Our city's care service runs ceiling-mounted cable robots that tidy laundry and toys in children's homes while the rooms are empty.
We invite offers for the gripper: two fingers and a turning wrist, hung from the robot's four lines.

1. Quantity: 150 a year, with every piece available singly as a spare.
2. Payload 2.2 kg. On dry cotton the grip must hold at least 1.5 times the load. A carry lasts up to one minute, and a power cut must not drop the load.
3. The jaws close fully, to pinch a single sock, and open to at least 120 mm. Full travel takes 1.5 s at most.
4. The wrist turns through at least two full turns at 180°/s, and works again after a power cut without a technician.
5. With the jaws closed, the head passes an opening of 130 x 130 mm.
6. The lines meet at least 600 mm above the fingertips, to clear cot sides. The gripper swings freely by 30° in each direction.
7. Mass: 800 g at most.
8. Supply: 24 V DC through one of the lines, a twisted pair 2.6 mm across; the other three are 1 mm cords. Normal work draws no more than 27 W.
9. It must see the object, measure its height above the floor, sense its own swing and feel that it holds something. It talks to the robot's host by radio.
10. It shows the room cameras two 96 mm square tags, facing opposite ways.
11. Rooms are dry and heated, with much lint.
12. Our technicians work on site with hand tools. A worn finger is changed without cutting or soldering a lead.
13. Price aim: 400 euros each, with no separate charge for tooling.
14. The maker should have a general prototype and small-series shop (machining, plastics printing, sheet work, electronics assembly, painting) and suppliers for mouldings, castings, extrusions, rubber goods and circuit boards.

# The design

**What hangs on the lines**

At the limits, gripper and payload weigh 3.0 kg, or 30 N. The worst side load is that pull at the end of the swing. I stop each of the two swing hinges at 35°. With both at their stops the pull stands 48° off the pole, so it is 30 × sin 48° = 22 N at the upper swing pin.

The payload is 2.2 × 9.81 = 21.6 N. Holding 1.5 times that on two rubber pads of friction 0.8 takes 32.4 / (2 × 0.8) = 20 N a pad.

**Choices that shape the head**

| Choice | Taken | Rejected, and why |
|---|---|---|
| Finger motion | Parallelogram, 75 mm between pivots | Single-pivot jaw, 123 mm long: at 120 mm opening the pads form a wedge of more than 50° that squeezes slippery work out. Slides: 120 mm travel plus two 20 mm carriages is 160 mm, over the 130 mm opening |
| Power to the wrist | Slip ring | Coiled lead: manages two turns, but winds up if the turn count is lost in a power cut |
| Wrist servo | Beside the pole, equal gears | In line: its spline would carry the hanging load and the pole's bending, and block the lead |
| Plastic pieces | Filament printing | Moulding: two shell moulds at an assumed 12,000 euros add 80 euros a gripper in year one, a fifth of the price |

**One servo closes both fingers**

The levers' roots lie 47.5 mm apart, and toothed sectors of module 2.5 gear the levers together. They swing from 10.6° inward to 49.4° outward. The tips then go from touching to 141 mm apart.

Closed, 20 N a pad needs 2 × 20 × 0.075 × cos 10.6° = 2.95 N·m, plus 0.3 N·m because the payload pulls inward-leaning levers open. A 12 V serial bus servo gives 0.98 N·m rated. Driving a lever directly, it would press with under 7 N a pad. A 10-tooth pinion on a sector of a 45-tooth wheel gives 0.98 × 4.5 × 0.9 = 3.97 N·m. That is 27 N a pad, or 25 N under the payload.

The pinion mesh has module 1.5 and is 20 mm wide. A stalled servo puts 2.94 / 0.0075 = 392 N on it. With all of that on one tooth's tip, 392 / (20 × 1.5 × 0.4) = 33 MPa. I allow PETG 35 MPa along its layers and 17 MPa across them. That margin is too thin for an estimate, so the teeth rely on the controller's limit at rated torque: 33 × 0.98 / 2.94 = 11 MPa.

Each blade is toed in by 1.5°, so the tips pinch first. I estimate 0.9° of splay at rated torque, still to be tested.

**A wrist that cannot wind up its lead**

The wrist servo turns a 12-tooth, module 2 gear round an equal one on the pole. At 1:1 the servo's encoder reads the wrist angle directly, so no homing is needed. Two 6800 bearings, centres 21.5 mm apart, straddle the pole's gear, and the upper one carries the weight. The slip ring sits under the pole; a piece of silicone hose turns its rotor.

**The pole and its swing**

A 10 x 1 mm aluminium tube, 470 mm long, keeps the lines high. The side load bends it at the upper bearing: 22 N × 488 mm / 56.6 mm³ = 190 MPa, against a yield of about 240 MPa. Lower down, at the gear's screw holes, the moment is smaller but the section weaker, and the nominal stress is nearly the same. The holes' edges can more than double it locally, past yield, so fatigue there has to be worked out before release; if it falls short, the tube needs a stronger alloy, as the lead's plug leaves little room in the bore for a thicker wall. An 8 x 1 mm tube would reach 312 MPa. The aluminium weighs 36 g; steel would weigh 104 g.

Four dog-point screws tie the gear's hub to the tube. They reach 0.5 mm into the bore, so the lead is drawn through before they are set. At the top, two crossed M4 bolts form an undriven universal joint below a bow shackle with four spring hooks. The host damps the swing through the lines.

| Axis | Needed | Available | Structure |
|---|---|---|---|
| Grip | 3.3 N·m, 40°/s | 3.97 N·m rated, 11.9 stall; 60°/s unloaded | Lever's lower sleeve: at most 330 N / (4.5 × 13 mm) = 5.6 MPa at rated torque |
| Wrist | 0.14 N·m, to bring a 2.2 kg bundle of 100 mm radius to 180°/s in 0.25 s | 0.88 N·m rated, 0.49 at the controller's limit of 0.5 A; 270°/s unloaded | Tooth tip at stall: 245 / (9.5 × 2 × 0.35) = 37 MPa |
| Swing, two hinges | 30° each way | 35° to the stops | M4 bolts in drilled bores |

**Materials, and what printing asks of the shape**

| Pieces | Material and process | What it asks |
|---|---|---|
| Shells, marker halves | PLA, filament printed | Shell facets 1.4 mm to save mass; floors, back and seam 2 mm |
| Frame plates, wrist deck, cap, sensor bracket | PETG, filament printed | A flat face for the bed; bearing seats bored, pivots drilled afterwards |
| Gears, spacer, levers, followers, fingertips | PETG, filament printed | Layers along the load; pivot bores drilled to size in a jig |
| Junction, gimbal link | PETG, printed solid | Thick sections, as the pull crosses the layers |
| Pads, lever facings, edge strips | Natural rubber sheet, cut | Flat outlines; the pad's end rolled round the tip |
| Pole | 6061-T6 tube, sawn, turned, drilled, painted | Journal masked from paint |
| Tag cards | Card, printed with the tag's pattern, laser cut | Holes over the clamp screws |
| Two circuit boards | FR4, soldered | Sockets within a plug's reach |

Levers and followers run on greased steel spacer sleeves clamped by M3 screws. Tightening a screw therefore doesn't pinch the joint, and their plastic never runs on a thread.

Bought: two servos, single-board computer, wide-angle camera, rangefinder, inertial unit, force-sensing film, slip ring, bearings, sleeves, shackle, hooks, plugs and screws. All are catalogue types, which serves both price and spares.

**Leads past moving joints**

The powered line is tied to the junction and plugs into a small board with a 4 A fuse. With both servos stalled the current is (2 × 2.7 × 12 + 3) W / 0.9 / 24 V = 3.1 A. A pair runs down the pole, through the slip ring, to the interface board behind the frame. Separate 12 V converters feed the servos, and a third feeds the computer.

The camera's ribbon passes a slot in each plate. The film under the right pad has a lead with a plug at each end, laid in an open groove of the lever.

**Building it and changing a finger**

1. Finger servo and pinion go on the rear frame; then root sleeves, levers with timing dots together, and front plate.
2. The wrist deck is bolted between the plates with its bearing and slip ring; followers and fingertips follow.
3. Wrist servo, pole gear and cap go on. The lead is drawn up the pole, and the hub screws and servo gear are fitted.
4. Sensors, boards and leads, then the shells from front and back.
5. Tags, junction, swing joint and lines.

A fingertip comes off with two pivot screws, their sleeves and, on the right, one plug. Its pads come with it.

**Check against the brief**

| Need | Verdict |
|---|---|
| 150 a year, single spares | Met: no piece needs a mould of its own |
| 2.2 kg at 1.5 times | By calculation 2 × 25 × 0.8 = 40 N, 1.8 times, at the weakest position; friction on cotton to be tested |
| One-minute carry | To be tested for servo heat |
| Hold in a power cut | Missed: only friction in the 345:1 gearing holds, and that is still to be tested. Before release the finger drive needs a spring-set brake that closes when the current fails, which the model doesn't have yet. It must hold 3.3 / 4.5 = 0.73 N·m at the pinion; its type, room, mass and current have to be worked out |
| Jaws 0 to 120 mm | Met: 0 to 141 mm |
| Travel in 1.5 s | 1.0 s unloaded; loaded to be tested |
| Two turns, restart | Met: three turns, set by software; no homing |
| Wrist 180°/s | 270°/s unloaded; loaded to be tested |
| 130 x 130 mm | Met: 104 x 115 mm over the screw heads |
| Lines 600 mm up | Met: 664 mm with the jaws wide open |
| Swing 30° | Met: 35° on each hinge |
| 800 g | To be checked once the brake is chosen: the design mass is 638 g without it, and thin walls may leave only 70 g for it; weigh the first article |
| 24 V, 27 W | Met: both servos at rated torque would draw 24.6 W / 0.9 = 27.3 W, so the controller holds the wrist servo to 0.5 A. That makes (1.4 × 12 + 3) W / 0.9 = 22 W, which leaves 5 W for the brake; the wrist's speed is to be tested at that limit |
| Sensing, radio | Fitted; function to be tested |
| Two 96 mm tags | Two 96 mm cards fitted, facing opposite ways, printed with the pattern that the buyer names; reading it around the two screw holes is to be tested |
| Lint | To be tested |
| Finger change | Met: two screws with their sleeves, one plug |
| 400 euros, no tooling charge | Not costed; printing, catalogue servos and sheet rubber serve it |

Trade-offs I accept:

- Thin walls print almost solid, which could bring the mass to about 730 g before the brake is added.
- At stall the wrist teeth would pass my 35 MPa allowance; the 0.5 A limit keeps them to 37 × 0.5 / 2.7 = 7 MPa. Local peaks in followers, fingertips and lever eyes are estimated at 44 to 47 MPa with the jaws wide open under the payload. The controller therefore grips at rated torque, and eases off wherever that would pass 30 N a pad. Wide open under the payload it would give (3.97 + 1.23) / (0.15 × cos 49.4°) = 53 N, so the limit brings the peaks down to 47 × 30 / 53 = 27 MPa.
- At stall the blades may splay by 1.6°, slightly more than their toe-in.
- Slippery or dusty work is held less firmly.
- Holds beyond a minute need the current halved.
- The joints have no seals, so lint will need cleaning out.
- The lines resist twist weakly where they meet, so the controller takes 0.25 s to bring the wrist up to speed, and as long to stop it. How far the lines twist under the 0.14 N·m that this takes is to be tested.

design.py (build123d, millimetres) builds the pieces and their assembly, and ends with product, the parts list, where each made piece names the folder of its shop programs. Its other words: bodies: what moves as one, the first standing still; joins: how the copies of a body hold; joints: a tree, each at 0 in the pose drawn; holds_by: the pair that keeps a setting, or hand, or load; stops: copies that meet at the end of a range; loops: pins that close a linkage; couples: gears, screws, belts and cables; cables: drawn only; order: each copy with the way it comes from, and how far; show: about six seconds of the product at work; stands: false if it is held, hung or bolted down; along: threaded on before the wire is fixed; in_place: wound, tied or threaded where it sits; carries: the load of its use; yearly: how many are made in a year; spec: the ratings, loads, sizes and flows of such a product; drives: what moves each axis; tools: tool points with their payload. Part 1 of 3:

FILE: design.py
"""Gripper: a two-finger gripper with a wrist, hung on a pole from four lines."""

import functools
from math import acos, asin, atan, cos, degrees, hypot, pi, radians, sin, tan

from build123d import *


# Fasteners and printed fits
M3_CLEAR, M3_CLOSE, M3_HEAD_ROOM, M3_INSERT = 3.4, 3.2, 6.2, 4.0
M2_CLEAR, M25_CLEAR, M25_INSERT = 2.2, 2.7, 3.5
TAPPER_CLEAR, TAPPER_PILOT = 2.4, 1.6
INSERT_LENGTH, INSERT_HOLE = 4, 6
NUT_POCKET, NUT_H = 5.7, 2.4  # across flats, height
FIT, PLAY, LEAD_IN = 0.2, 0.4, 0.5  # to push together, to run, chamfer

# Pivots: greased steel spacer sleeves, against which the screws are tightened; the levers and links run on them
ROOT_SLEEVE_D, ROOT_SLEEVE_SUNK, SLEEVE_D, SLEEVE_PLAY = 6, 2.5, 4.5, 0.1
ROOT_BORE, PIVOT_BORE = ROOT_SLEEVE_D + SLEEVE_PLAY, SLEEVE_D + SLEEVE_PLAY

# Shell: outlines across y as (y, half width at the waist, half width at the top, top, corner radius)
TOP, WAIST, WAIST_R, WALL = 206, 159, 10, 2
SIDE_X, SIDE_Y, FRONT_Y, BULGE_Y, BOTTOM = 52, 20, -40.5, -56.5, 106
BACK_Y = 57
FRONT_OUTLINE = (FRONT_Y - 1, 41, 13.5, 202.5, 6)
SIDE_OUTLINE = (SIDE_X, 31.7, TOP, 8)
BACK_OUTLINE = (BACK_Y + 1, 37, 19, 199, 6)
BULGE_X, BULGE_BOTTOM, SLOPE_Y, BULGE_TOP, SCOOP_Z, SCOOP_R = 23.5, 98.5, -16, 134.3, 144.5, 20
BROW_Z, BROW_R, BACK_BROW_Z = 200.7, 6, 196.5
FLANK_R, EDGE_R, BLANK_Z, TUCK = 7, 3, 88, 20
BOSS_X, BOSS_Z, BOSS_Y, BOSS_R = (16.5, 40.5), (162.3, 187), -43, 3
NOTCH_Y, NOTCH_Z, STEP_Y, STEP_Z = (-18.5, 20.5), 122, 7.7, 125.3
LAP, LIP, SEAM = 2.5, 0.9, 0.1
FACET_WALL, SEAM_BAND = 1.4, 6  # three beads; the full wall runs this far to each side of the seam
RECESS_Z, RECESS_H, RECESS_MARGIN = 147, 6, 1  # inside the right flank, for the sector's first tooth
TOP_SCREW_PITCH = 20
VENT_W, VENT_H, VENT_PITCH, VENT_COUNT, VENT_ROWS = 2.5, 24, 5, 9, (138, 176)  # behind the converters and the finger servo

# Fingers: two parallelograms; angles are from plumb, outward
LINK, POSE, TRAVEL = 75, 13.3, 60
TOE = 1.5  # each blade leans in by more than play and load splay it, so that the tips pinch cloth
ROOT_Z = 124.5
EAR, EAR_R = (18.7, -3.2), 6.5  # the outer pivots, from the inner ones
LEVER_Y, CHEEK_Y = 6.5, (7, 12)
FRONT_RAIL, REAR_RAIL = (-18, -14), (11.5, 15.5)
LINK_WIDTH, RAIL_END, CRANK = 10, 18, (14, 26)  # the last two up from the lower pivot
BRIDGE_TOP, BRIDGE_DROP, BRIDGE_NOSE, BLEND_R, COVE_R = 23, 4.5, (-2.1, 12.2), 1, 2.5
LEVER_BACK, LEVER_HUB, LEVER_FACE, FACE_ANGLE, FACING_LENGTH = 4.3, 7, 7.8, 7.8, 54
PAD_X, PAD_T, FACING_T, BLADE_T = -8.7, 1.5, 1, 3.2
PAD_Y, PAD_TOP, SHOULDER_Z, TIP_Z, PRONG_Z = 19.3, -5.5, -12, -48.4, 45.5
STRIP_X, GRIP_Z = -3, -34
CROWN_Z = 5.3  # the rear cheek's top runs straight from here to the ear
FILM_W, FILM_T, FILM_TOP, FILM_TAIL = 15.2, 0.4, -20, 7.6  # stuck on the blade down to its tip; the pad lies over it
FILM_PORT_Z, FILM_PORT_SUNK = -15.5, 3  # the film's socket behind the blade
GROOVE_W, GROOVE_X, GROOVE_Y, GROOVE_R = 2.4, -5.2, 2, 9.5  # way of the sensor lead

PRESSURE_ANGLE, ADDENDUM, FLANK_DEPTH = 25, 0.9, 0.72  # the last two in modules
FINGER_MODULE, SECTOR_TEETH, PINION_TEETH, PINION_SHIFT = 1.5, 45, 10, 0.25
SECTOR_FIRST, SECTOR_COUNT, SECTOR_Y, PINION_BEARING = 53.4, 8, 13.5, 100.5
SYNC_MODULE, SYNC_TEETH, SYNC_FIRST, SYNC_COUNT, IDLER_TOP, TIMING_DOT = 2.5, 19, 121, 5, 19.8, 1.5
WRIST_MODULE, WRIST_TEETH, WRIST_TRAVEL = 2, 12, 1080
PINION_THINNED, SECTOR_THINNED, SYNC_THINNED, WRIST_THINNED = 0.03, 0.23, 0.15, 0.12  # for backlash
FINGER_RATIO = SECTOR_TEETH / PINION_TEETH
ROOT_X = SYNC_MODULE * SYNC_TEETH / 2
PINION_DISTANCE = FINGER_MODULE * (SECTOR_TEETH + PINION_TEETH) / 2
WRIST_DISTANCE = WRIST_MODULE * WRIST_TEETH

# Serial bus servo ST3215; its horn has four M3 holes on a 14 circle
SERVO_L, SERVO_W, SERVO_H, SERVO_NOSE, SERVO_RISE, SERVO_RISE_W = 45.2, 24.7, 32, 10.1, 1.5, 14
SERVO_HOLES = [(x, y) for x in (8.3, 29) for y in (-10.25, 10.25)]
SERVO_PORT_X, SERVO_PORT_Y, SERVO_PORT_Z = 17, 5.6, -27
HORN_D, HORN_FACE, HORN_T, HORN_CIRCLE, SPLINE_D = 19.2, 3, 2.5, 14, 5.9
HORN_ROOM, SERVO_SCREW_GRIP, SERVO_SCREW_SUNK, TAPPER_HEAD_ROOM = 20, 2.8, 1.2, 4.2
PINION_FLANGE, PINION_JOURNAL, PINION_SEAT_Y, PINION_ROOM = 3, 9.8, -3.4, 10.2

# Frame: two plates
PLATE_Y, REAR_Y = (7, 11), (16, 20)  # the front plate's faces before the middle, the rear frame's behind it
FRAME_X, FRAME_TOP, PALM_Z, SPACER_D, STOP_LENGTH, SIDE_PLAY = 49.5, 174.4, 112, 10.8, 11, 0.5
HEEL_Z, GREASE_WINDOW_Z, SERVO_TAB_X, SERVO_TAB_TOP, FILM_WINDOW = 105, 139, (-18, 28.5), 180, (10, 118.5)
TIE_AT, TIE_W, TIE_T, TIE_SPAN = (-15, 153), 2.5, 1, 5
PAIR_D = 2.6  # two AWG 22 wires in FEP, twisted
RIBBON_X, RIBBON_Y, RIBBON_SLOT, RIBBON_FLOOR = -36.5, -13.6, 4.2, 125.3
CABLE_WINDOW_X, CABLE_WINDOW_Z = (-40, -21.5), (149.5, 160)
DECK_BOLTS = [(-26, 167), (34.5, 167)]
TONGUE_W, TONGUE_BOTTOM, BOLT_SEAT_Y = 10, 161.5, 18.8

# Wrist: the pole runs in two 6800 bearings
BEARING_BORE, BEARING_D, BEARING_W, BEARING_SEAT, RING_LAND, SHOULDER_D = 10, 19, 5, 18.92, 12.5, 17
DECK_Z, DECK_FRONT = (177, 181), -37
GEAR_Z, HUB_D, HUB_BORE, SPACER_H = (181.8, 191.3), 19, 10.1, 1.7
DOG_D, DOG_LENGTH, DOG_SCREW, DOG_HOLE, DOG_Z, DOG_ANGLES = 2, 1.5, 6, 2.1, 193.4, (45, 135, 225, 315)  # ISO 4028 M3, in the hub above the teeth
CAP_Z, CAP_HALF, LEG_X, LEG_Y, LEG_SUNK, CAP_SEAT_Z = (197.5, TOP - WALL), 14.5, 23, 10.5, 1, 200.5
CAP_SCREWS = [(x, y) for x in (-18.5, 18.5) for y in (-6, 6)]
SERVO_GEAR_H, DECK_X = 13.5, (-32, 39.5)

# Capsule slip ring under the pole
RING_D, RING_LENGTH, RING_TOP, ROTOR_D, ROTOR_LENGTH, BUSH_LENGTH = 12.5, 15, 174, 5, 6, 4
HOSE_BORE, HOSE_D, BUSH_D = 4, 8, 8.5  # the bush as sold, and across it once it is stretched over the rotor
HOLDER_X, HOLDER_BOTTOM, HOLDER_GAP, RING_SCREW_Z, STUD_LENGTH = 9, 165, 7.5, 171, 5

# Pole
POLE_D, POLE_WALL, POLE_BOTTOM, POLE_LENGTH, POLE_EASE = 10, 1, 175.5, 470, 0.3
JOURNAL_D, JOURNAL_LENGTH = 9.96, 27.5  # slides into the bearings
PIVOT_Z = 688
POLE_TOP = POLE_BOTTOM + POLE_LENGTH
JUNCTION_X, JUNCTION_Y, SOCKET_DEPTH, TOP_BOLT_DOWN, TOP_BOLT_HOLE = 8, 9.5, 32, 9, 3.1
FORK_GAP, FORK_FLOOR, BOLT_D, BOLT_BORE, LINE_TIE_Z = 9, 3, 4, 4.2, 18
INLET_SIZE, INLET_T, INLET_DOWN, INLET_RISE, INLET_PITCH = (20, 26), 1.6, 6, 2.5, 8.4  # the fuse's board on the junction
INLET_HOLES = [(x, -22) for x in (-6, 6)]  # from the middle of its top edge
GIMBAL, GIMBAL_X, SWING = 15, 4.6, 35  # between its pins, half its width, degrees to its stops
LUG_R, LUG_D, LUG_LENGTH = 8.5, 4, 20
BOW_WIRE, BOW_LEG, BOW_BEND, JAW, EYE_D, EYE_T = 4, (7.2, 4), 6, 10, 9.5, 4.4
CLIP_L, CLIP_W, CLIP_WIRE, CLIP_SPREAD, LINE_STUB = 40, 20, 4, 38, 90
CLIP_PLACES = [(33, 1), (70, -1), (-33, -1), (-70, 1)]  # angle on the bow, side
MARKER, MARKER_Z, MARKER_FACE, MARKER_T, MARKER_GAP, CARD, CARD_T = 100, 560, 7.8, 2, 0.4, 96, 0.5
MARKER_SCREW_X, MARKER_SCREW_Z, MARKER_SEAT = 10, 28, 3.1
MARKER_RIM, MARKER_RIB = 5, 10  # its frame: rim and spine, and the two ribs that carry the clamps

# Boards: holes and header are the Raspberry Pi Zero's
PI_SIZE, PI_T, PI_HOLES, HEADER_Y, HEADER_PITCH, HEADER_PIN, HEADER_BASE = (65, 30), 1.4, (58, 23), 11.5, 2.54, 0.64, 2.5
PI_Y, PI_Z, STACK, OUTER_STANDOFF = 24, 132.5, 11, 17
HAT_T, HAT_APRON, BOARD_R = 1.6, 5, 3
HEADER_WAYS = 7  # the socket takes pins 1 to 14, so that no soldered tail stands in the power plug's way
HAT_Y = PI_Y + PI_T + STACK
# JST and Molex plug families as (length, width, height, height when plugged)
NANO2, SPOX3, PH4, PH2, SH4 = (5.9, 4.5, 10.4, 17), (9.9, 4.9, 5.9, 9), (9.9, 4.5, 6, 8), (5.9, 4.5, 6, 8), (6, 2.9, 4.2, 6.2)
SOCKET_WALL, SOCKET_FLOOR, PLUG_GRIP = 0.6, 1.5, 0.04
SOCKET_Y, POWER_SOCKET_Y = -16, -7.6
NANO_PITCH, PEG_D, PEG_AHEAD = 2.5, 1.7, 7.18  # the Nano-Fit socket's two pegs, from its pins
SOCKET_X = {"I2C": 19.7, "wrist": 8.4, "power": -1.8, "finger": -12, "film": -21.4}

# Sensors: the holes are those of the Camera Module 3 and of 1.0 x 0.7 inch STEMMA QT boards
TILT, SHELF_Y, SHELF_Z, SHELF_T, SHELF_ENDS, POST_D = 9, -32.5, 124, 3, (-21.4, 11), 4.8
CAMERA_HOLES = [(x, y) for x in (-10.5, 10.5) for y in (-9.5, 3)]
CAMERA_T, CAMERA_DROP, LENS_Y, LENS_LENGTH = 1.2, 4, 3, 9
MODULE_SIZE, MODULE_T, MODULE_HOLES, MODULE_HOLE_D = (25.4, 17.8), 1.6, (20.3, 12.7), 2.5
RANGER_Y, RANGER_Z, RANGER_TILT = -45, 114, 3  # on the centre line; its 27 degree cone passes before the fingers at every opening
IMU_AT, IMU_RISE = (0, 1), 3.5
BRACKET_X, RIB_T, FLANGE_T, FLANGE_TOP, RIB_TOP, FOOT_Z, FOOT_R = 16, 2.8, 4.6, 121.5, 125, (109, 115), 4.8
BRACKET_SCREWS = [(-4.5, 117.3), (4.5, 117.3)]
FOOT_SCREWS, FOOT_SEAT_Z = [(-18, -24), (18, -24)], 107


def polar(r, angle, centre=(0, 0)):
    return (centre[0] + r * cos(radians(angle)), centre[1] + r * sin(radians(angle)))


def toed(x, z):
    """A point of the plumb finger, in the frame of its leaning blade."""
    return polar(z, 90 + TOE, polar(x, TOE))


def across(y):
    """The x-z plane at y; it extrudes toward -y."""
    return Plane.XZ.offset(-y)


def facing(point, way):
    """The place of a fastener whose head looks that way."""
    return Plane(point, z_dir=way).location


def corner(sketch, u, v):
    return sketch.vertices().sort_by_distance((u, v, 0))[0]


LEFT, RIGHT, FRONT, BACK, DOWN, UP = (-1, 0, 0), (1, 0, 0), (0, -1, 0), (0, 1, 0), (0, 0, -1), (0, 0, 1)
ON_BASE = (Align.CENTER, Align.CENTER, Align.MIN)
UNDER = (Align.CENTER, Align.CENTER, Align.MAX)
SIDES = (1, -1)
KNUCKLE = polar(LINK, POSE - 90, (ROOT_X, ROOT_Z))
INNER_ROOTS = [(s * ROOT_X, ROOT_Z) for s in SIDES]
OUTER_ROOTS = [(s * (ROOT_X + EAR[0]), ROOT_Z + EAR[1]) for s in SIDES]
INNER_KNUCKLES = [(s * KNUCKLE[0], KNUCKLE[1]) for s in SIDES]
OUTER_KNUCKLES = [(s * (KNUCKLE[0] + EAR[0]), KNUCKLE[1] + EAR[1]) for s in SIDES]
PINION_AT = polar(PINION_DISTANCE, PINION_BEARING, (ROOT_X, ROOT_Z))
TOP_SCREWS = [(x * TOP_SCREW_PITCH / 2, y * TOP_SCREW_PITCH / 2) for y in (-1, 1) for x in SIDES]
HORN_HOLES = [polar(HORN_CIRCLE / 2, 45 + 90 * k) for k in range(4)]
BOARD_HOLES = [(x * PI_HOLES[0] / 2, y * PI_HOLES[1] / 2) for y in (-1, 1) for x in SIDES]
BOARD_POSTS = [(x, PI_Z + y) for x, y in BOARD_HOLES]
FINGER_SERVO = Plane((PINION_AT[0], REAR_Y[1], PINION_AT[1]), x_dir=(-1, 0, 0), z_dir=FRONT)
WRIST_SERVO = Plane.XY.shift_origin((0, -WRIST_DISTANCE, 0)).offset(DECK_Z[0])
SHELF = Plane((0, SHELF_Y, SHELF_Z), x_dir=(1, 0, 0), z_dir=(0, *polar(1, 90 + TILT)))
RANGER = Plane((0, RANGER_Y, RANGER_Z), x_dir=(1, 0, 0), z_dir=(0, *polar(1, -90 - RANGER_TILT)))
BLADE_X, TIP_EAR = PAD_X + PAD_T, toed(*EAR)
BLADE_BACK = BLADE_X + BLADE_T
TIP_REACH = BLADE_T / 2 + PAD_T - (BLADE_X + BLADE_T / 2) * cos(radians(TOE)) - TIP_Z * sin(radians(TOE))
CLOSED = degrees(asin((TIP_REACH - ROOT_X) / LINK))
HUB_Y = REAR_Y[0] - SIDE_PLAY
ROOT_SLEEVE_LENGTH, LINK_SLEEVE_LENGTH, TIP_SLEEVE_LENGTH = PLATE_Y[0] + REAR_Y[0] + 2 * ROOT_SLEEVE_SUNK, REAR_Y[1] - FRONT_RAIL[0], 2 * CHEEK_Y[1]
FILM_PORT = Plane((BLADE_BACK, 0, FILM_PORT_Z), x_dir=BACK, z_dir=RIGHT).location
BOLT_Z = PIVOT_Z - GIMBAL
POLE_BORE = POLE_D - 2 * POLE_WALL
POLE_HOLES = [*[(DOG_Z - POLE_BOTTOM, DOG_HOLE, a) for a in DOG_ANGLES[:2]], (POLE_LENGTH - TOP_BOLT_DOWN, TOP_BOLT_HOLE, 90)]  # height, diameter, angle
INLET = Plane((JUNCTION_X + INLET_RISE, 0, -INLET_DOWN), x_dir=BACK, z_dir=RIGHT)  # from the pole's top
LINE_X = JUNCTION_X + INLET_RISE + INLET_T + NANO2[1] / 2
RING_SCREW_Y = RING_D / 2 + STUD_LENGTH
RANGER_SCREWS = [(s * MODULE_HOLES[0] / 2, MODULE_HOLES[1] / 2) for s in SIDES]
MARKER_SCREWS = [(MARKER_SCREW_X, s * MARKER_SCREW_Z) for s in SIDES]
MODULE_SCREWS = [(s * MODULE_HOLES[0] / 2, s * MODULE_HOLES[1] / 2) for s in SIDES]
MODULE_PORTS = [Plane((s * (MODULE_SIZE[0] / 2 - SH4[2]), 0, MODULE_T + SH4[1] / 2), x_dir=(0, -s, 0), z_dir=(s, 0, 0)).location for s in SIDES]
BOW_START = polar(BOW_BEND, 135, (BOW_LEG[0] + BOW_BEND, BOW_LEG[1]))
BOW_R, BOW_Z = BOW_START[0] / cos(radians(45)), PIVOT_Z + sum(BOW_START)


def radial(r, angle, z):
    """The place of a fastener that looks away from the pole's axis."""
    return facing((*polar(r, angle), z), (*polar(1, angle), 0))


# ---------------------------------------------------------------- shells

def shell_outline(y, waist_x, top_x, top, radius, inset=0):
    with BuildSketch(across(y)) as outline:
        Polygon((-waist_x, BLANK_Z), (waist_x, BLANK_Z), (waist_x, WAIST), (top_x, top), (-top_x, top), (-waist_x, WAIST), align=None)
        fillet(outline.vertices().group_by(Axis.Y)[1], WAIST_R)
        fillet(outline.vertices().group_by(Axis.Y)[-1], radius)
        if inset:
            offset(amount=-inset)
    return outline.sketch


def shell_profile(inset=0):
    """The shell from the side: brow, scoop, bulge and sloping underside."""
    with BuildSketch(Plane.YZ) as profile:
        Polygon((BULGE_Y, BULGE_BOTTOM), (SLOPE_Y, BOTTOM), (BACK_Y, BOTTOM), (BACK_Y, BACK_BROW_Z), (16, TOP + 1.5), (-15, TOP + 1.5),
                (FRONT_Y, BROW_Z), (FRONT_Y, SCOOP_Z), (BULGE_Y, BULGE_TOP), align=None)
        fillet(corner(profile, FRONT_Y, SCOOP_Z), SCOOP_R)
        fillet([corner(profile, FRONT_Y, BROW_Z), corner(profile, BACK_Y, BACK_BROW_Z)], BROW_R)
        fillet(corner(profile, BULGE_Y, BULGE_TOP), 5)
        if inset:
            offset(amount=-inset)
    return profile.sketch


@functools.cache
def shell_body(inset=0):
    """The outside of both shells, or with an inset the room in them."""
    slant = 1.4 * inset
    crease_y, crease_x = FRONT_OUTLINE[:2]
    with BuildPart() as body:
        loft([shell_outline(*FRONT_OUTLINE, slant), shell_outline(inset / 3 - SIDE_Y, *SIDE_OUTLINE, inset),
              shell_outline(SIDE_Y - inset / 3, *SIDE_OUTLINE, inset), shell_outline(*BACK_OUTLINE, slant)], ruled=True)
        if not inset:
            fillet([e for e in body.edges() if all(abs(abs((e @ t).Y) - SIDE_Y) < 0.01 for t in (0, 1)) and e.center().Z > BOTTOM], FLANK_R)
        with BuildSketch(Plane.XY.offset(BLANK_Z)):
            nose = BULGE_X - 1 - slant
            Polygon((slant - crease_x, crease_y), (-nose, BULGE_Y - 1), (nose, BULGE_Y - 1), (crease_x - slant, crease_y), align=None)
        extrude(amount=WAIST - 5 - BLANK_Z)
        extrude(shell_profile(inset), amount=60, both=True, mode=Mode.INTERSECT)
        if not inset:
            split(bisect_by=Plane.YZ)
            for y in (FRONT_Y, BACK_Y):  # round the rims of the front and the back face
                fillet(body.edges().sort_by_distance((30, y, WAIST + 20))[0], EDGE_R)
            fillet([e for e in body.edges() if -53 < (e @ 0.5).Y < -42 and BULGE_TOP - 1 < (e @ 0.5).Z < SCOOP_Z + 6 and (e @ 0.5).X > 1], EDGE_R)  # the scoop's rim
            fillet([e for e in body.edges() if max((e @ 0).Z, (e @ 1).Z) < BOTTOM + 0.01 and (e @ 0.5).X > 1 and abs((e @ 0.5).Y - SLOPE_Y) > 0.1], WALL)
            mirror(about=Plane.YZ)
        with BuildSketch(across(0)):  # behind the notches the flanks tuck in
            x = SIDE_X - 1.06 * inset
            Polygon(polar(3, 90 - TUCK, (x, NOTCH_Z)), polar(-25, 90 - TUCK, (x, NOTCH_Z)), (x + 9, BLANK_Z), align=None)
            mirror(about=Plane.YZ)
        extrude(amount=-BACK_Y, mode=Mode.SUBTRACT)
    return body.part


def boss_body(inset=0):
    """The square boss over the end of the wrist servo."""
    with BuildPart() as boss:
        with BuildSketch(across(-SIDE_Y + 2)):
            with Locations((sum(BOSS_X) / 2, sum(BOSS_Z) / 2)):
                RectangleRounded(BOSS_X[1] - BOSS_X[0] - 2 * inset, BOSS_Z[1] - BOSS_Z[0] - 2 * inset, BOSS_R - inset)
        extrude(amount=2 - SIDE_Y - BOSS_Y - inset)
        if not inset:
            fillet(boss.edges().group_by(Axis.Y)[0], 1.5)
    return boss.part


def facet_room():
    """Thins the facets from inside; the floors, the vented back, the seam and the roof over the cap keep the full wall."""
    with BuildPart() as room:
        add(shell_body(FACET_WALL))
        with Locations((0, BACK_Y - WALL, FOOT_Z[0])):
            Box(2 * SIDE_X, BACK_Y - BULGE_Y, TOP, align=(Align.CENTER, Align.MAX, Align.MIN), mode=Mode.INTERSECT)
        with Locations((0, 0, TOP)):
            Box(2 * SIDE_X, 2 * SEAM_BAND, TOP, align=UNDER, mode=Mode.SUBTRACT)
            Box(2 * (LEG_X + WALL), 2 * (CAP_HALF + WALL), 2 * WALL, align=UNDER, mode=Mode.SUBTRACT)
    return room.part


@functools.cache
def whole_shell():
    with BuildPart() as shell:
        add(shell_body())
        add(boss_body())
        add(shell_body(WALL), mode=Mode.SUBTRACT)
        add(boss_body(WALL), mode=Mode.SUBTRACT)
        add(facet_room(), mode=Mode.SUBTRACT)
        with Locations((0, sum(NOTCH_Y) / 2, BOTTOM)):  # opening for the fingers
            Box(2 * SIDE_X + 2, NOTCH_Y[1] - NOTCH_Y[0], 8, mode=Mode.SUBTRACT)
        for side in SIDES:  # stepped notches for the links; the frame shows in them
            with BuildSketch(Plane.YZ.offset(side * SIDE_X)) as notch:
                front, back = ([(y + 7 * way, BOTTOM - 4), (y + 7 * way, BOTTOM - 1), (y, BOTTOM + 0.5), (y, NOTCH_Z), (way * STEP_Y, NOTCH_Z), (way * STEP_Y, STEP_Z)]
                               for y, way in zip(NOTCH_Y, (-1, 1)))
                Polygon(*back, *reversed(front), align=None)
                fillet([corner(notch, y, BOTTOM + 0.5) for y in NOTCH_Y], 4)
            extrude(amount=9, both=True, mode=Mode.SUBTRACT)
        with BuildSketch(across(SECTOR_Y + RECESS_MARGIN)):  # a firm grip turns the sector past its closed place, into this recess
            with Locations((SIDE_X - WALL + LIP + FIT, RECESS_Z)):
                Polygon((0, -RECESS_H / 2), (0, RECESS_H / 2), (-WALL, RECESS_H / 2 + WALL), (-WALL, -RECESS_H / 2 - WALL), align=None)
        extrude(amount=SECTOR_Y + LEVER_Y + 2 * RECESS_MARGIN, mode=Mode.SUBTRACT)
        with Locations((0, 0, TOP)):
            Hole(POLE_D / 2 + 0.4, 2 * WALL)
            with Locations(*TOP_SCREWS):
                Hole(M3_CLEAR / 2, 2 * WALL)
    return shell.part


def make_front_shell():
    with BuildPart() as shell:
        add(whole_shell())
        split(bisect_by=across(-SEAM), keep=Keep.TOP)
        extrude(shell_outline(0, *SIDE_OUTLINE, WALL - LIP - FIT), amount=LAP + FIT, mode=Mode.SUBTRACT)  # rebate for the lip
        with BuildSketch(Plane.XY.offset(FOOT_Z[0])):  # screw bosses in the floor
            with Locations(*FOOT_SCREWS):
                Circle(FOOT_R)
        extrude(amount=-3.6)
        with Locations(*[facing((x, y, FOOT_SEAT_Z - 4), DOWN) for x, y in FOOT_SCREWS]):
            CounterBoreHole(M3_CLEAR / 2, M3_HEAD_ROOM / 2, 4, 7)
        with BuildSketch(SHELF.offset(-14)):  # the camera's window, open to the fingers
            with Locations((0, LENS_Y + 3)):
                RectangleRounded(23, 21, 4)
        extrude(amount=-12, mode=Mode.SUBTRACT)
        with Locations(RANGER):  # the rangefinder's window
            Cylinder(5.5, 20, align=ON_BASE, mode=Mode.SUBTRACT)
    return shell.part


def make_rear_shell():
    with BuildPart() as lip:
        extrude(shell_outline(SEAM, *SIDE_OUTLINE, WALL - LIP), amount=LAP)
        with Locations((0, 0, TOP)):
            Box(POLE_D + 4, 4 * LAP, 4 * WALL, mode=Mode.SUBTRACT)
        add(whole_shell(), mode=Mode.INTERSECT)
    with BuildPart() as shell:
        add(whole_shell())
        split(bisect_by=across(SEAM), keep=Keep.BOTTOM)
        add(lip.part)
        with Locations(*[facing((x, BACK_Y, z), BACK) for x, z in BOARD_POSTS[:2]]):
            Hole(M25_CLEAR / 2, 2 * WALL)
        with BuildSketch(across(BACK_Y)):  # vents; the air comes in between the fingers
            with Locations(*[(0, z) for z in VENT_ROWS]), GridLocations(VENT_PITCH, 0, VENT_COUNT, 1):
                SlotOverall(VENT_H, VENT_W, rotation=90)
        extrude(amount=2 * WALL, mode=Mode.SUBTRACT)
    return shell.part


# ---------------------------------------------------------------- gears and fingers

def teeth_line(module, teeth, thinned, shift=0, first=0, count=None):
    """Involute teeth with full round roots, the first at that angle; gives the line and its two ends, each at the bottom of a gap."""
    alpha, pitch, step = radians(PRESSURE_ANGLE), module * teeth / 2, 360 / teeth
    base, tip = pitch * cos(alpha), pitch + module * (ADDENDUM + shift)
    foot = max(base, pitch + module * (shift - FLANK_DEPTH))
    half = (pi * module / 2 + 2 * shift * module * tan(alpha) - thinned) / (2 * pitch) + tan(alpha) - alpha
    low, high = (tan(acos(base / r)) for r in (foot, tip))
    flank = [(base * hypot(1, roll), degrees(half - roll + atan(roll))) for roll in (low + (high - low) * k / 5 for k in range(6))]
    to_gap, lean = radians(step / 2 - flank[0][1]), atan(low)
    root = foot * (cos(lean) - sin(to_gap)) / cos(to_gap + lean)
    middles = [first + k * step for k in range(count or teeth)]
    with BuildLine() as line:
        for middle in middles:
            for side in SIDES:
                points, gap = [polar(r, middle + side * a) for r, a in flank], middle + side * step / 2
                TangentArc(polar(root, gap), points[0], tangent=polar(1, gap - side * 90))
                Spline(*points)
            Line(*[polar(tip, middle + side * flank[-1][1]) for side in SIDES])
    return line.line, polar(root, first - step / 2), polar(root, middles[-1] + step / 2)


def gear(module, teeth, thinned, shift=0, first=0):
    with BuildSketch() as face:
        with BuildLine():
            add(teeth_line(module, teeth, thinned, shift, first)[0])
        make_face()
    return face.sketch


def lever_face(up):
    """A point of the right lever's gripping face, so far above its lower pivot."""
    return (-LEVER_FACE - up * tan(radians(FACE_ANGLE)), up - LINK)


def lever(first, hub):
    """A lever as it hangs plumb on the right, about its root pivot; its first tooth at that angle, and a timing dot under the middle of the mesh."""
    teeth, start, end = teeth_line(SYNC_MODULE, SYNC_TEETH, SYNC_THINNED, first=first, count=SYNC_COUNT)
    with BuildPart() as part:
        with BuildSketch(across(0)):
            with BuildLine():
                add(teeth)
                Polyline(end, lever_face(FACING_LENGTH + 4), lever_face(-1), (-1.5, -LINK - LEVER_BACK + 0.3), (LEVER_BACK, -LINK), (LEVER_BACK, 0),
                         polar(hub - 0.5, first - 90), start)
            make_face()
            with Locations((0, -LINK)):
                Circle(LEVER_BACK)
        extrude(amount=LEVER_Y, both=True)
        with Locations(facing((0, -LEVER_Y, 0), BACK)):
            Cylinder(hub, LEVER_Y + HUB_Y, align=ON_BASE)
        x, z = polar(ROOT_X - 2 * SYNC_MODULE, SYNC_FIRST + 2 * 360 / SYNC_TEETH)
        with Locations(facing((x, -LEVER_Y, z), FRONT)):
            Hole(TIMING_DOT / 2, PLAY)
    return part.part


LEVER_BORES = [(facing((0, HUB_Y, 0), BACK), ROOT_BORE), (facing((0, -LEVER_Y, -LINK), FRONT), PIVOT_BORE)]


def make_drive_lever():
    teeth, start, end = teeth_line(FINGER_MODULE, SECTOR_TEETH, SECTOR_THINNED, -PINION_SHIFT, SECTOR_FIRST, SECTOR_COUNT)
    with BuildPart() as part:
        add(lever(SYNC_FIRST, LEVER_HUB))
        with BuildSketch(across(SECTOR_Y)):  # the pinion's sector, wider than the lever
            with BuildLine():
                add(teeth)
                Polyline(end, polar(ROOT_X + 1.5, SYNC_FIRST), polar(LEVER_HUB - 1, 190), polar(LEVER_HUB - 1, -25), start)
            make_face()
        extrude(amount=SECTOR_Y + LEVER_Y)
        with BuildSketch(across(LEVER_Y)):  # open groove; the pressure film's lead is laid in from behind
            with BuildLine() as way:
                FilletPolyline((GROOVE_X, -LINK - 5), (GROOVE_X, -26), (-GROOVE_R, -12), (-GROOVE_R, -2), radius=15)
            SlotArc(way.wire(), GROOVE_W)
            with Locations((GROOVE_X, -LINK)):  # its mouth opens to the face
                Rectangle(LEVER_FACE, LEVER_FACE, align=(Align.MAX, Align.MAX))
        extrude(amount=LEVER_Y - GROOVE_Y, mode=Mode.SUBTRACT)
        for place, d in LEVER_BORES:
            with Locations(place):
                CounterSinkHole(d / 2, d / 2 + LEAD_IN)
    return part.part


def make_idler_lever():
    with BuildPart() as part:
        add(lever(SYNC_FIRST + 180 / SYNC_TEETH, LEVER_HUB - 1))
        split(bisect_by=Plane.XY.offset(IDLER_TOP), keep=Keep.BOTTOM)  # takes the open corner off the first tooth
        for place, d in LEVER_BORES:
            with Locations(place):
                CounterSinkHole(d / 2, d / 2 + LEAD_IN)
        mirror(about=Plane.YZ, mode=Mode.REPLACE)
    return part.part


def make_lever_facing():
    with BuildPart() as part:
        Box(FACING_LENGTH, 2 * LEVER_Y, FACING_T, align=(Align.MIN, Align.CENTER, Align.MIN))
    return part.part


def link_bridge():
    """Carries the front rail's end over the fingertip's cheek, and fills the room that the cheek's sweep leaves; about the lower pivot."""
    half, span = LINK_WIDTH / 2, -LEVER_Y - FRONT_RAIL[1]
    with BuildPart() as part:
        with BuildSketch(across(FRONT_RAIL[1])):
            SlotCenterPoint((0, RAIL_END + half), (0, RAIL_END), LINK_WIDTH)
        extrude(amount=hypot(span, BRIDGE_DROP), dir=(0, span, -BRIDGE_DROP))
        with BuildSketch(across(-CHEEK_Y[1] - SIDE_PLAY)) as sweep_room:
            Polygon((-half - 1, 4), (half + 1, 4), BRIDGE_NOSE, (half + 1, 26), (half + 1, 40), (-half - 1, 40), align=None)
            fillet(corner(sweep_room, *BRIDGE_NOSE), 3)
        extrude(amount=-span, mode=Mode.SUBTRACT)
        split(bisect_by=Plane.XY.offset(BRIDGE_TOP), keep=Keep.BOTTOM)
    return part.part


@functools.cache
def make_right_link():
    """The follower, a fork, as it hangs plumb about its root pivot."""
    with BuildPart() as part:
        with BuildSketch(Plane.YZ) as fork:  # tongue and cranked rear rail
            with Locations((0, -LINK)):
                Polygon((-LEVER_Y, -LINK_WIDTH), (LEVER_Y, -LINK_WIDTH), (LEVER_Y, CRANK[0]), (REAR_RAIL[1], CRANK[1]), (REAR_RAIL[1], LINK + LINK_WIDTH),
                        (REAR_RAIL[0], LINK + LINK_WIDTH), (REAR_RAIL[0], CRANK[1] + 5), (LEVER_Y - 3, BRIDGE_TOP), (-LEVER_Y, BRIDGE_TOP), align=None)
            bends = ((LEVER_Y, CRANK[0]), (REAR_RAIL[1], CRANK[1]), (REAR_RAIL[0], CRANK[1] + 5), (LEVER_Y - 3, BRIDGE_TOP))
            fillet([corner(fork, y, z - LINK) for y, z in bends], 8)
        extrude(amount=LINK_WIDTH, both=True)
        with BuildSketch(across(0)):
            SlotCenterPoint((0, -LINK / 2), (0, 0), LINK_WIDTH)
        extrude(amount=20, both=True, mode=Mode.INTERSECT)
        with BuildSketch(across(FRONT_RAIL[1])):  # front rail
            SlotCenterPoint((0, (RAIL_END - LINK) / 2), (0, 0), LINK_WIDTH)
        extrude(amount=FRONT_RAIL[1] - FRONT_RAIL[0])
        fillet(part.edges().group_by(Axis.Y)[0], BLEND_R)
        with Locations((0, 0, -LINK)):
            add(link_bridge())
        with BuildSketch(across(-REAR_RAIL[0])):  # thrust boss
            SlotCenterPoint((0, -1), (0, 0), LINK_WIDTH)
        extrude(amount=-REAR_RAIL[0] - FRONT_RAIL[1])
        with Locations(facing((0, FRONT_RAIL[0], 0), FRONT)):  # clear of the screw's head
            CounterBoreHole(PIVOT_BORE / 2, M3_HEAD_ROOM / 2, SIDE_PLAY)
        with Locations(facing((0, -LEVER_Y, -LINK), FRONT)):
            CounterSinkHole(PIVOT_BORE / 2, PIVOT_BORE / 2 + LEAD_IN)
    return part.part


def make_left_link():
    with BuildPart() as part:
        add(make_right_link())
        mirror(about=Plane.YZ, mode=Mode.REPLACE)
    return part.part


def cheek(prong):
    """A fingertip's cheek about the inner pivot; the front one rises into a prong."""
    throat, saddle = toed(8, -10.6), toed(7.8, 2.8)
    crown = [saddle, toed(3.2, 15.5), (STRIP_X, PRONG_Z), (BLADE_X, PRONG_Z)] if prong else [(BLADE_X, CROWN_Z)]
    with BuildSketch() as face:
        Polygon((BLADE_X, TIP_Z + 2), (BLADE_BACK, TIP_Z + 2), throat, polar(EAR_R, 275, TIP_EAR), polar(EAR_R, 95, TIP_EAR), *crown, align=None)
        fillet(corner(face, *throat), 3 if prong else 2)
        if prong:
            fillet(corner(face, *saddle), 3)
            fillet(corner(face, *crown[-2]), 2)
        with Locations(TIP_EAR):
            Circle(EAR_R)
    return face.sketch


def blade_outline(tail):
    """The gripping blade, or with its tail the pad, seen along x."""
    top = [(-CHEEK_Y[0], PAD_TOP), (-CHEEK_Y[0], PRONG_Z), (-CHEEK_Y[1], PRONG_Z)] if tail else [(-CHEEK_Y[1], PAD_TOP)]
    with BuildSketch() as face:
        Polygon((-PAD_Y, TIP_Z), (PAD_Y, TIP_Z), (PAD_Y, PAD_TOP), *top, (-CHEEK_Y[1], PAD_TOP - 0.5), (-PAD_Y, SHOULDER_Z), align=None)
        fillet(corner(face, -PAD_Y, SHOULDER_Z), 5)
        fillet(corner(face, PAD_Y, PAD_TOP), 1.5)
    return face.sketch


def blade():
    """Its back is blended at the front edge, and by a cove into the front cheek."""
    with BuildPart() as cove:
        with BuildSketch(Plane.XY.offset(TIP_Z)):
            with Locations((BLADE_BACK, -CHEEK_Y[1])):
                Rectangle(2 * COVE_R, 2 * COVE_R)
                with Locations((COVE_R, -COVE_R)):
                    Circle(COVE_R, mode=Mode.SUBTRACT)
        extrude(amount=PAD_TOP - COVE_R - BLEND_R - TIP_Z)
        with BuildSketch(across(-CHEEK_Y[0])):
            add(cheek(prong=True))
        extrude(amount=PAD_Y, mode=Mode.INTERSECT)
    with BuildPart() as part:
        with BuildSketch(Plane.YZ.offset(BLADE_X)):
            add(blade_outline(tail=False))
        extrude(amount=BLADE_T)
        fillet([e for e in part.edges().group_by(Axis.X)[-1] if e.center().Y < 0.1 - PAD_Y], BLEND_R)
        with Locations((BLADE_X + BLADE_T / 2, 0, TIP_Z)):
            Cylinder(BLADE_T / 2, 2 * PAD_Y, rotation=(90, 0, 0))
        add(cove.part)
    return part.part


def crank_room():
    """What the open link's crank needs in the rear cheek; about the link's lower pivot."""
    low, bend, high = (CHEEK_Y[0] - FIT, CRANK[0] - 5), (CHEEK_Y[0] + SIDE_PLAY, CRANK[0] - SIDE_PLAY), (REAR_RAIL[1] + SIDE_PLAY, CRANK[1] - SIDE_PLAY)
    with BuildPart() as part:
        with BuildSketch(Plane.YZ) as room:
            Polygon((0, low[1]), low, bend, high, (0, high[1]), align=None)
            fillet(corner(room, *bend), 4)
        extrude(amount=LINK_WIDTH / 2 + PLAY, both=True)
        fillet([e for e in part.edges() if e.center().Y > CHEEK_Y[0] and e.center().Z < high[1] - 1 and abs(e.center().X) > 1], BLEND_R)
    return part.part


@functools.cache
def fingertip():
    """The right fingertip about its inner pivot, square to its blade."""
    with BuildPart() as part:
        with BuildSketch(across(-CHEEK_Y[0])):
            add(cheek(prong=True))
        extrude(amount=CHEEK_Y[1] - CHEEK_Y[0])
        with BuildSketch(across(CHEEK_Y[1])):
            add(cheek(prong=False))
        extrude(amount=CHEEK_Y[1] + CHEEK_Y[0])
        fillet([e for e in part.edges().group_by(Axis.Y)[0] if e.center().X > 0], BLEND_R)
        add(blade())
        with Locations((0, 0, -8.6)):  # fork for lever and link
            Box(60, 2 * CHEEK_Y[0], 20, align=ON_BASE, mode=Mode.SUBTRACT)
        with Locations((BLADE_BACK, 0, -20)):
            Box(40, 2 * CHEEK_Y[0], 20, align=(Align.MIN, Align.CENTER, Align.MIN), mode=Mode.SUBTRACT)
        with Locations(Pos(TIP_EAR[0], 0, TIP_EAR[1]) * Rot(0, -CLOSED - TRAVEL - TOE, 0)):
            add(crank_room(), mode=Mode.SUBTRACT)
        with Locations(*[facing((x, CHEEK_Y[1], z), BACK) for x, z in ((0, 0), TIP_EAR)]):
            CounterSinkHole(SLEEVE_D / 2, SLEEVE_D / 2 + 0.4)
    return part.part


def make_right_fingertip():
    with BuildPart() as part:
        add(fingertip())
        with Locations(FILM_PORT):  # pocket of the pressure film's socket, whose pins meet the film's tabs in the hole
            Box(2 * CHEEK_Y[0], 2 * (FILM_PORT_Z - FILM_TOP), FILM_PORT_SUNK, align=ON_BASE)
            Box(PH2[0] + FIT, PH2[1] + FIT, FILM_PORT_SUNK, align=ON_BASE, mode=Mode.SUBTRACT)
            Hole(1.8)
    return part.part


def make_left_fingertip():
    with BuildPart() as part:
        add(fingertip())
        mirror(about=Plane.YZ, mode=Mode.REPLACE)
    return part.part


def make_right_pad():
    """Rubber sheet that runs up the prong and wraps round the blade's tip."""
    with BuildPart() as part:
        with BuildSketch(Plane.YZ.offset(PAD_X)):
            add(blade_outline(tail=True))
        extrude(amount=PAD_T)
        with BuildSketch(across(0)):
            with Locations((BLADE_X + BLADE_T / 2, TIP_Z)):
                Circle(BLADE_T / 2 + PAD_T)
                Circle(BLADE_T / 2, mode=Mode.SUBTRACT)
                Rectangle(10, 10, align=(Align.CENTER, Align.MIN), mode=Mode.SUBTRACT)
        extrude(amount=PAD_Y, both=True)
    return part.part


def make_left_pad():
    with BuildPart() as part:
        add(make_right_pad())
        mirror(about=Plane.YZ, mode=Mode.REPLACE)
    return part.part


def make_edge_strip():
    with BuildPart() as part:
        with BuildSketch():
            Polygon((PAD_X, PAD_TOP - 0.3), (BLADE_BACK, PAD_TOP - 0.3), (STRIP_X, PAD_TOP - 2), (STRIP_X, PRONG_Z), (PAD_X, PRONG_Z), align=None)
        extrude(amount=PAD_T)
    return part.part


def make_finger_pinion():
    """Built on the horn's face, +z away from the servo."""
    horn_y = REAR_Y[1] - HORN_FACE
    length = horn_y + PLATE_Y[1] - 0.5
    with BuildPart() as part:
        Cylinder(HORN_D / 2, PINION_FLANGE, align=ON_BASE)
        with BuildSketch(Plane.XY.offset(PINION_FLANGE)):
            add(gear(FINGER_MODULE, PINION_TEETH, PINION_THINNED, PINION_SHIFT))
        extrude(amount=horn_y - PINION_FLANGE + LEVER_Y)
        Cylinder(PINION_JOURNAL / 2, length, align=ON_BASE)
        chamfer(part.edges().group_by(Axis.Z)[-1], LEAD_IN)
        with Locations((0, 0, length)):
            CounterBoreHole(M3_CLOSE / 2, 3, length - horn_y + PINION_SEAT_Y)
        with BuildSketch():  # for the horn's studs
            with Locations(*HORN_HOLES):
                Circle(M3_CLOSE / 2)
        extrude(amount=PINION_FLANGE, mode=Mode.SUBTRACT)
    return part.part


# ---------------------------------------------------------------- frame

def frame_outline(*heel):
    """Either plate, with these corners between its palm and its flank."""
    with BuildSketch() as face:
        Polygon((0, PALM_Z), (30, PALM_Z), *heel, (heel[-1][0], WAIST - 3), (41.5, FRAME_TOP), (0, FRAME_TOP), align=None)
        fillet([v for v in face.vertices() if v.X > 1 and v.Y < FRAME_TOP - 1], 4)
        mirror(about=Plane.YZ)
        with BuildSketch(mode=Mode.SUBTRACT) as window:  # passes the leads with their plugs, and below them the camera's ribbon on edge
            (left, right), (low, high), (near, far) = CABLE_WINDOW_X, CABLE_WINDOW_Z, (RIBBON_X + s * RIBBON_SLOT / 2 for s in SIDES)
            Polygon((far, RIBBON_FLOOR), (near, RIBBON_FLOOR), (near, low), (right, low), (right, high), (left, high), (left, low), align=None)
            fillet(window.vertices(), 1.8)
        with Locations(*INNER_ROOTS):
            Circle(M3_CLOSE / 2, mode=Mode.SUBTRACT)
        with Locations(*DECK_BOLTS):
            Circle(M3_CLEAR / 2, mode=Mode.SUBTRACT)
    return face.sketch


def servo_window():
    """Room for a servo's horn and the raised middle of its case."""
    with BuildSketch() as face:
        Circle(HORN_ROOM / 2)
        Rectangle(SERVO_L - SERVO_NOSE - 2 + FIT, SERVO_RISE_W + 2 * FIT, align=(Align.MIN, Align.CENTER))
    return face.sketch


def make_rear_frame():
    thick = REAR_Y[1] - REAR_Y[0]
    with BuildPart() as part:
        with BuildSketch(across(REAR_Y[1])):
            add(frame_outline((45.5, PALM_Z - 1), (FRAME_X - LEAD_IN, PALM_Z + 3)))
            with Locations((sum(SERVO_TAB_X) / 2, FRAME_TOP)):  # tab for the finger servo's upper screws
                RectangleRounded(SERVO_TAB_X[1] - SERVO_TAB_X[0], 2 * (SERVO_TAB_TOP - FRAME_TOP), 3)
            with Locations(FILM_WINDOW):  # passes the pressure film's lead with its plug
                RectangleRounded(9, 7, 2, mode=Mode.SUBTRACT)
        extrude(amount=thick)
        with BuildSketch(FINGER_SERVO):  # the raised middle of the servo's case keys into this pocket
            add(servo_window())
        extrude(amount=SERVO_RISE + FIT, mode=Mode.SUBTRACT)
        with Locations(FINGER_SERVO):
            Hole(HORN_ROOM / 2)
            with Locations(*[(x, y, thick) for x, y in SERVO_HOLES]):
                CounterBoreHole(TAPPER_CLEAR / 2, TAPPER_HEAD_ROOM / 2, SERVO_SCREW_SUNK)
        with BuildSketch(across(PI_Y)):  # board posts
            with Locations(*BOARD_POSTS):
                Circle(3.5)
            with Locations(*INNER_ROOTS):
                Circle(M3_HEAD_ROOM / 2, mode=Mode.SUBTRACT)
        extrude(amount=PI_Y - REAR_Y[1])
        with Locations(*[facing((x, PI_Y, z), BACK) for x, z in BOARD_POSTS]):
            Hole(M25_INSERT / 2, INSERT_HOLE)
        with Locations(*[facing((x, REAR_Y[0], z), FRONT) for x, z in INNER_ROOTS]):  # the root sleeves stand in these seats as stub axles
            CounterSinkHole(ROOT_BORE / 2, ROOT_BORE / 2 + 0.3, ROOT_SLEEVE_SUNK)
        with Locations(*[facing((x, REAR_Y[1], z), BACK) for x, z in OUTER_ROOTS]):
            CounterSinkHole(SLEEVE_D / 2, SLEEVE_D / 2 + 0.3)
        with Locations(*[facing((x, REAR_Y[1], z), BACK) for x, z in DECK_BOLTS]):
            Hole(M3_HEAD_ROOM / 2, REAR_Y[1] - BOLT_SEAT_Y)
    return part.part

def make_front_plate():
    with BuildPart() as part:
        with BuildSketch(across(-PLATE_Y[0])):
            add(frame_outline((38, HEEL_Z), (45.5, HEEL_Z), (FRAME_X, PALM_Z + 2)))
            with Locations(*BRACKET_SCREWS):
                Circle(M3_INSERT / 2, mode=Mode.SUBTRACT)
            with Locations((0, GREASE_WINDOW_Z)):  # window to grease the teeth
                RectangleRounded(22, 16, 4, mode=Mode.SUBTRACT)
            with Locations(TIE_AT), GridLocations(0, TIE_SPAN, 1, 2):  # slots of the cable tie
                Rectangle(TIE_W + 0.5, TIE_T + 0.6, mode=Mode.SUBTRACT)
        extrude(amount=PLATE_Y[1] - PLATE_Y[0])
        with BuildSketch(across(-PLATE_Y[0])):  # posts between the links' rails; the open levers lie flat on their undersides
            opened, flank = CLOSED + TRAVEL, FRAME_X - LEAD_IN
            stop = polar(-SPACER_D / 2, opened, OUTER_ROOTS[0])
            with Locations(OUTER_ROOTS[0]):
                Circle(SPACER_D / 2)
            Polygon(stop, polar(STOP_LENGTH, opened - 90, stop), (flank, PALM_Z + 3), (flank, NOTCH_Z), polar(SPACER_D / 2, 45, OUTER_ROOTS[0]), align=None)
            mirror(about=Plane.YZ)
        extrude(amount=SIDE_PLAY - PLATE_Y[0] - REAR_RAIL[0])
        chamfer(part.edges().group_by(Axis.Y)[-1], LEAD_IN)
        with Locations(*[facing((x, REAR_RAIL[0] - SIDE_PLAY, z), BACK) for x, z in OUTER_ROOTS]):
            CounterSinkHole(SLEEVE_D / 2, SLEEVE_D / 2 + LEAD_IN)
        with Locations(*[facing((x, -PLATE_Y[0], z), BACK) for x, z in INNER_ROOTS]):  # seats of the root sleeves
            CounterSinkHole(ROOT_BORE / 2, ROOT_BORE / 2 + 0.3, ROOT_SLEEVE_SUNK)
        with Locations(facing((PINION_AT[0], -PLATE_Y[0], PINION_AT[1]), BACK)):  # the pinion's bearing
            CounterSinkHole((PINION_JOURNAL + FIT) / 2, (PINION_JOURNAL + FIT) / 2 + 0.3)
        with BuildSketch(across(NUT_H - PLATE_Y[1])):
            with Locations(*DECK_BOLTS):
                RegularPolygon(NUT_POCKET / 2, 6, major_radius=False)
        extrude(amount=NUT_H, mode=Mode.SUBTRACT)
    return part.part


def make_sensor_bracket():
    """A shelf on two ribs; behind it the camera's ribbon rises from its socket and leaves to the left."""
    wall, inside = -PLATE_Y[1], BRACKET_X - RIB_T
    with BuildPart() as part:
        with BuildSketch(SHELF):
            with Locations((0, sum(SHELF_ENDS) / 2)):
                Rectangle(2 * BRACKET_X, SHELF_ENDS[1] - SHELF_ENDS[0])
        extrude(amount=SHELF_T)
        with BuildSketch(Plane.YZ.offset(inside)):  # ribs
            front, back = (polar(1, 90 + TILT, polar(y, TILT, (SHELF_Y, SHELF_Z))) for y in (-10, SHELF_ENDS[1]))
            Polygon((wall, FOOT_Z[0]), (wall, RIB_TOP), (back[0] + 2, RIB_TOP), back, front, (FOOT_SCREWS[0][1], FOOT_Z[0] + 1), (FOOT_SCREWS[0][1], FOOT_Z[0]), align=None)
        extrude(amount=RIB_T)
        with BuildSketch(Plane.XY.offset(FOOT_Z[0])):  # feet for the shell's screws
            with Locations(FOOT_SCREWS[1]):
                with Locations((0, -FOOT_R)):
                    Rectangle(2 * FOOT_R, wall - FOOT_SCREWS[1][1] + FOOT_R, align=(Align.CENTER, Align.MIN))
        extrude(amount=FOOT_Z[1] - FOOT_Z[0])
        mirror(about=Plane.YZ)
        with Locations((0, wall, FOOT_Z[0])):  # flange
            Box(2 * inside, FLANGE_T, FLANGE_TOP - FOOT_Z[0], align=(Align.CENTER, Align.MAX, Align.MIN))
        with Locations(*[SHELF * Pos(x, y, -CAMERA_DROP) for x, y in CAMERA_HOLES]):
            Cylinder(POST_D / 2, CAMERA_DROP, align=ON_BASE)
            Cylinder(TAPPER_PILOT / 2, 7, align=ON_BASE, mode=Mode.SUBTRACT)
        with Locations(*[RANGER * Pos(x, y) for x, y in RANGER_SCREWS]):
            Cylinder(POST_D / 2, 8, align=UNDER)
            Cylinder(TAPPER_PILOT / 2, 6, align=UNDER, mode=Mode.SUBTRACT)
        with Locations(*[SHELF * Pos(IMU_AT[0] + x, IMU_AT[1] + y, SHELF_T) for x, y in MODULE_SCREWS]):
            Cylinder(POST_D / 2, IMU_RISE, align=ON_BASE)
            Hole(TAPPER_PILOT / 2, IMU_RISE)
        with Locations(*[facing((x, wall, z), FRONT) for x, z in BRACKET_SCREWS]):
            Hole(M3_CLEAR / 2, FLANGE_T)
        with Locations(*[facing((x, y, FOOT_Z[0]), DOWN) for x, y in FOOT_SCREWS]):
            Hole(M3_INSERT / 2, INSERT_HOLE)
    return part.part


# ---------------------------------------------------------------- wrist

def make_wrist_deck():
    (left, right), edge = DECK_X, SECTOR_Y
    with BuildPart() as part:
        with BuildSketch(Plane.XY.offset(DECK_Z[0])) as deck:
            Polygon((-14, DECK_FRONT), (36.5, DECK_FRONT), (36.5, -20), (right, -14), (right, edge), (left, edge), (left, -edge), (-14, -WRIST_DISTANCE), align=None)
            fillet([v for v in deck.vertices() if v.Y < 0], 3)
            with Locations((0, -WRIST_DISTANCE)):
                add(servo_window(), mode=Mode.SUBTRACT)
        extrude(amount=DECK_Z[1] - DECK_Z[0])
        with Locations(*[WRIST_SERVO * Pos(x, y, DECK_Z[1] - DECK_Z[0]) for x, y in SERVO_HOLES]):  # the heads lie under the gears
            CounterBoreHole(TAPPER_CLEAR / 2, TAPPER_HEAD_ROOM / 2, SERVO_SCREW_SUNK)
        with BuildSketch(Plane.XY.offset(FRAME_TOP)):  # sits on the frame plates
            with Locations((left, -PLATE_Y[1])):
                Rectangle(right - left, PLATE_Y[1] + edge, align=(Align.MIN, Align.MIN))
            with Locations(*[(x, 0) for x, _ in DECK_BOLTS]):
                Rectangle(TONGUE_W, REAR_Y[1], align=(Align.CENTER, Align.MIN))
        extrude(amount=DECK_Z[1] - FRAME_TOP)
        for x, z in DECK_BOLTS:  # tongues between the plates
            with Locations((x, -PLATE_Y[0], TONGUE_BOTTOM)):
                Box(TONGUE_W, PLATE_Y[0] + REAR_Y[0], FRAME_TOP - TONGUE_BOTTOM, align=(Align.CENTER, Align.MIN, Align.MIN))
            with Locations(facing((x, 0, z), FRONT)):
                Hole(M3_CLEAR / 2)
        chamfer(part.edges().group_by(Axis.Z)[0], 1)
        with Locations((0, FIT - PLATE_Y[0], HOLDER_BOTTOM)):  # the slip ring's holder, open to the front; a set screw presses the ring on its two lips
            Box(2 * HOLDER_X, RING_SCREW_Y + PLATE_Y[0] - FIT, FRAME_TOP - HOLDER_BOTTOM, align=(Align.CENTER, Align.MIN, Align.MIN))
            Box(HOLDER_GAP, 3, RING_TOP - HOLDER_BOTTOM, align=(Align.CENTER, Align.MIN, Align.MIN), mode=Mode.SUBTRACT)
        with Locations((0, 0, HOLDER_BOTTOM)):  # and to the pinion
            Box(HOLDER_X, HOLDER_GAP, RING_SCREW_Z - HOLDER_BOTTOM, align=(Align.MIN, Align.CENTER, Align.MIN), mode=Mode.SUBTRACT)
        with Locations(facing((0, 0, HOLDER_BOTTOM), DOWN)):
            CounterSinkHole((RING_D + FIT) / 2, (RING_D + FIT) / 2 + LEAD_IN, RING_TOP - HOLDER_BOTTOM)
        with Locations(facing((0, RING_SCREW_Y, RING_SCREW_Z), BACK)):
            Hole(M3_INSERT / 2, INSERT_HOLE)
        with Locations(facing((PINION_AT[0], -PLATE_Y[0], PINION_AT[1]), BACK)):
            Cylinder(PINION_ROOM, PLATE_Y[0] + REAR_Y[0], align=ON_BASE, mode=Mode.SUBTRACT)
        with Locations((0, 0, DECK_Z[1])):
            CounterBoreHole(POLE_D / 2 + LEAD_IN, SHOULDER_D / 2, BEARING_W + 0.8, DECK_Z[1] - RING_TOP)
            CounterSinkHole(BEARING_SEAT / 2, BEARING_D / 2 + LEAD_IN, BEARING_W)
            with Locations(*[(s * (LEG_X + CAP_HALF) / 2, 0) for s in SIDES]):  # seats of the cap's legs
                Box(LEG_X - CAP_HALF + FIT, 2 * LEG_Y + FIT, 2 * LEG_SUNK, mode=Mode.SUBTRACT)
            with Locations(*CAP_SCREWS):
                Hole(M3_INSERT / 2, DECK_Z[1] - FRAME_TOP)
    return part.part


def make_wrist_cap():
    foot = DECK_Z[1] - LEG_SUNK
    with BuildPart() as part:
        with BuildSketch(Plane.XY.offset(CAP_Z[0])):
            RectangleRounded(2 * CAP_HALF + 1, 2 * CAP_HALF, 4)
        extrude(amount=CAP_Z[1] - CAP_Z[0])
        with BuildSketch(Plane.XY.offset(foot)):
            with Locations(*[(s * (LEG_X + CAP_HALF) / 2, 0) for s in SIDES]):
                RectangleRounded(LEG_X - CAP_HALF, 2 * LEG_Y, 1)
        extrude(amount=CAP_Z[1] - foot)
        chamfer(part.edges().group_by(Axis.Z)[0], 0.3)
        with Locations(facing((0, 0, CAP_Z[0]), DOWN)):
            CounterBoreHole(SHOULDER_D / 2, BEARING_SEAT / 2, BEARING_W)
            CounterSinkHole(BEARING_SEAT / 2, BEARING_D / 2 + LEAD_IN, BEARING_W)
        with Locations((0, 0, CAP_Z[1])):
            with Locations(*TOP_SCREWS):
                Hole(M3_INSERT / 2, CAP_Z[1] - CAP_Z[0])
            with Locations(*CAP_SCREWS):
                CounterBoreHole(M3_CLEAR / 2, 3, CAP_Z[1] - CAP_SEAT_Z)
    return part.part


def make_pole_gear():
    height = CAP_Z[0] - GEAR_Z[0]
    with BuildPart() as part:
        with BuildSketch():
            add(gear(WRIST_MODULE, WRIST_TEETH, WRIST_THINNED))
        extrude(amount=GEAR_Z[1] - GEAR_Z[0])
        Cylinder(HUB_D / 2, height - PLAY, align=ON_BASE)
        Cylinder(RING_LAND / 2, height, align=ON_BASE)  # bears on the upper inner ring
        with Locations((0, 0, height)):
            CounterSinkHole(HUB_BORE / 2, HUB_BORE / 2 + 0.3)
        with Locations(facing((0, 0, 0), DOWN)):  # takes the spacer with end play, so that the cap's screws never preload the bearings
            Hole((RING_LAND + PLAY) / 2, DECK_Z[1] + SPACER_H + PLAY - GEAR_Z[0])
        with Locations(*[radial(HUB_D / 2, a, DOG_Z - GEAR_Z[0]) for a in DOG_ANGLES]):  # for the inserts of the hub screws
            Hole(M3_INSERT / 2, INSERT_HOLE)
    return part.part


def make_servo_gear():
    """Built on the horn's face."""
    neck = GEAR_Z[0] - DECK_Z[0] - HORN_FACE
    with BuildPart() as part:
        Cylinder(HORN_D / 2, neck, align=ON_BASE)
        with BuildSketch(Plane.XY.offset(neck)):
            add(gear(WRIST_MODULE, WRIST_TEETH, WRIST_THINNED, first=180 / WRIST_TEETH))
        extrude(amount=SERVO_GEAR_H - neck)
        Hole(M3_HEAD_ROOM / 2)
        with Locations(*HORN_HOLES):
            Hole(M3_CLOSE / 2)
    return part.part


def make_gear_spacer():
    """Stands on the lower bearing's inner ring."""
    with BuildPart() as part:
        Cylinder(RING_LAND / 2, SPACER_H, align=ON_BASE)
        Hole((POLE_D + PLAY) / 2)
    return part.part
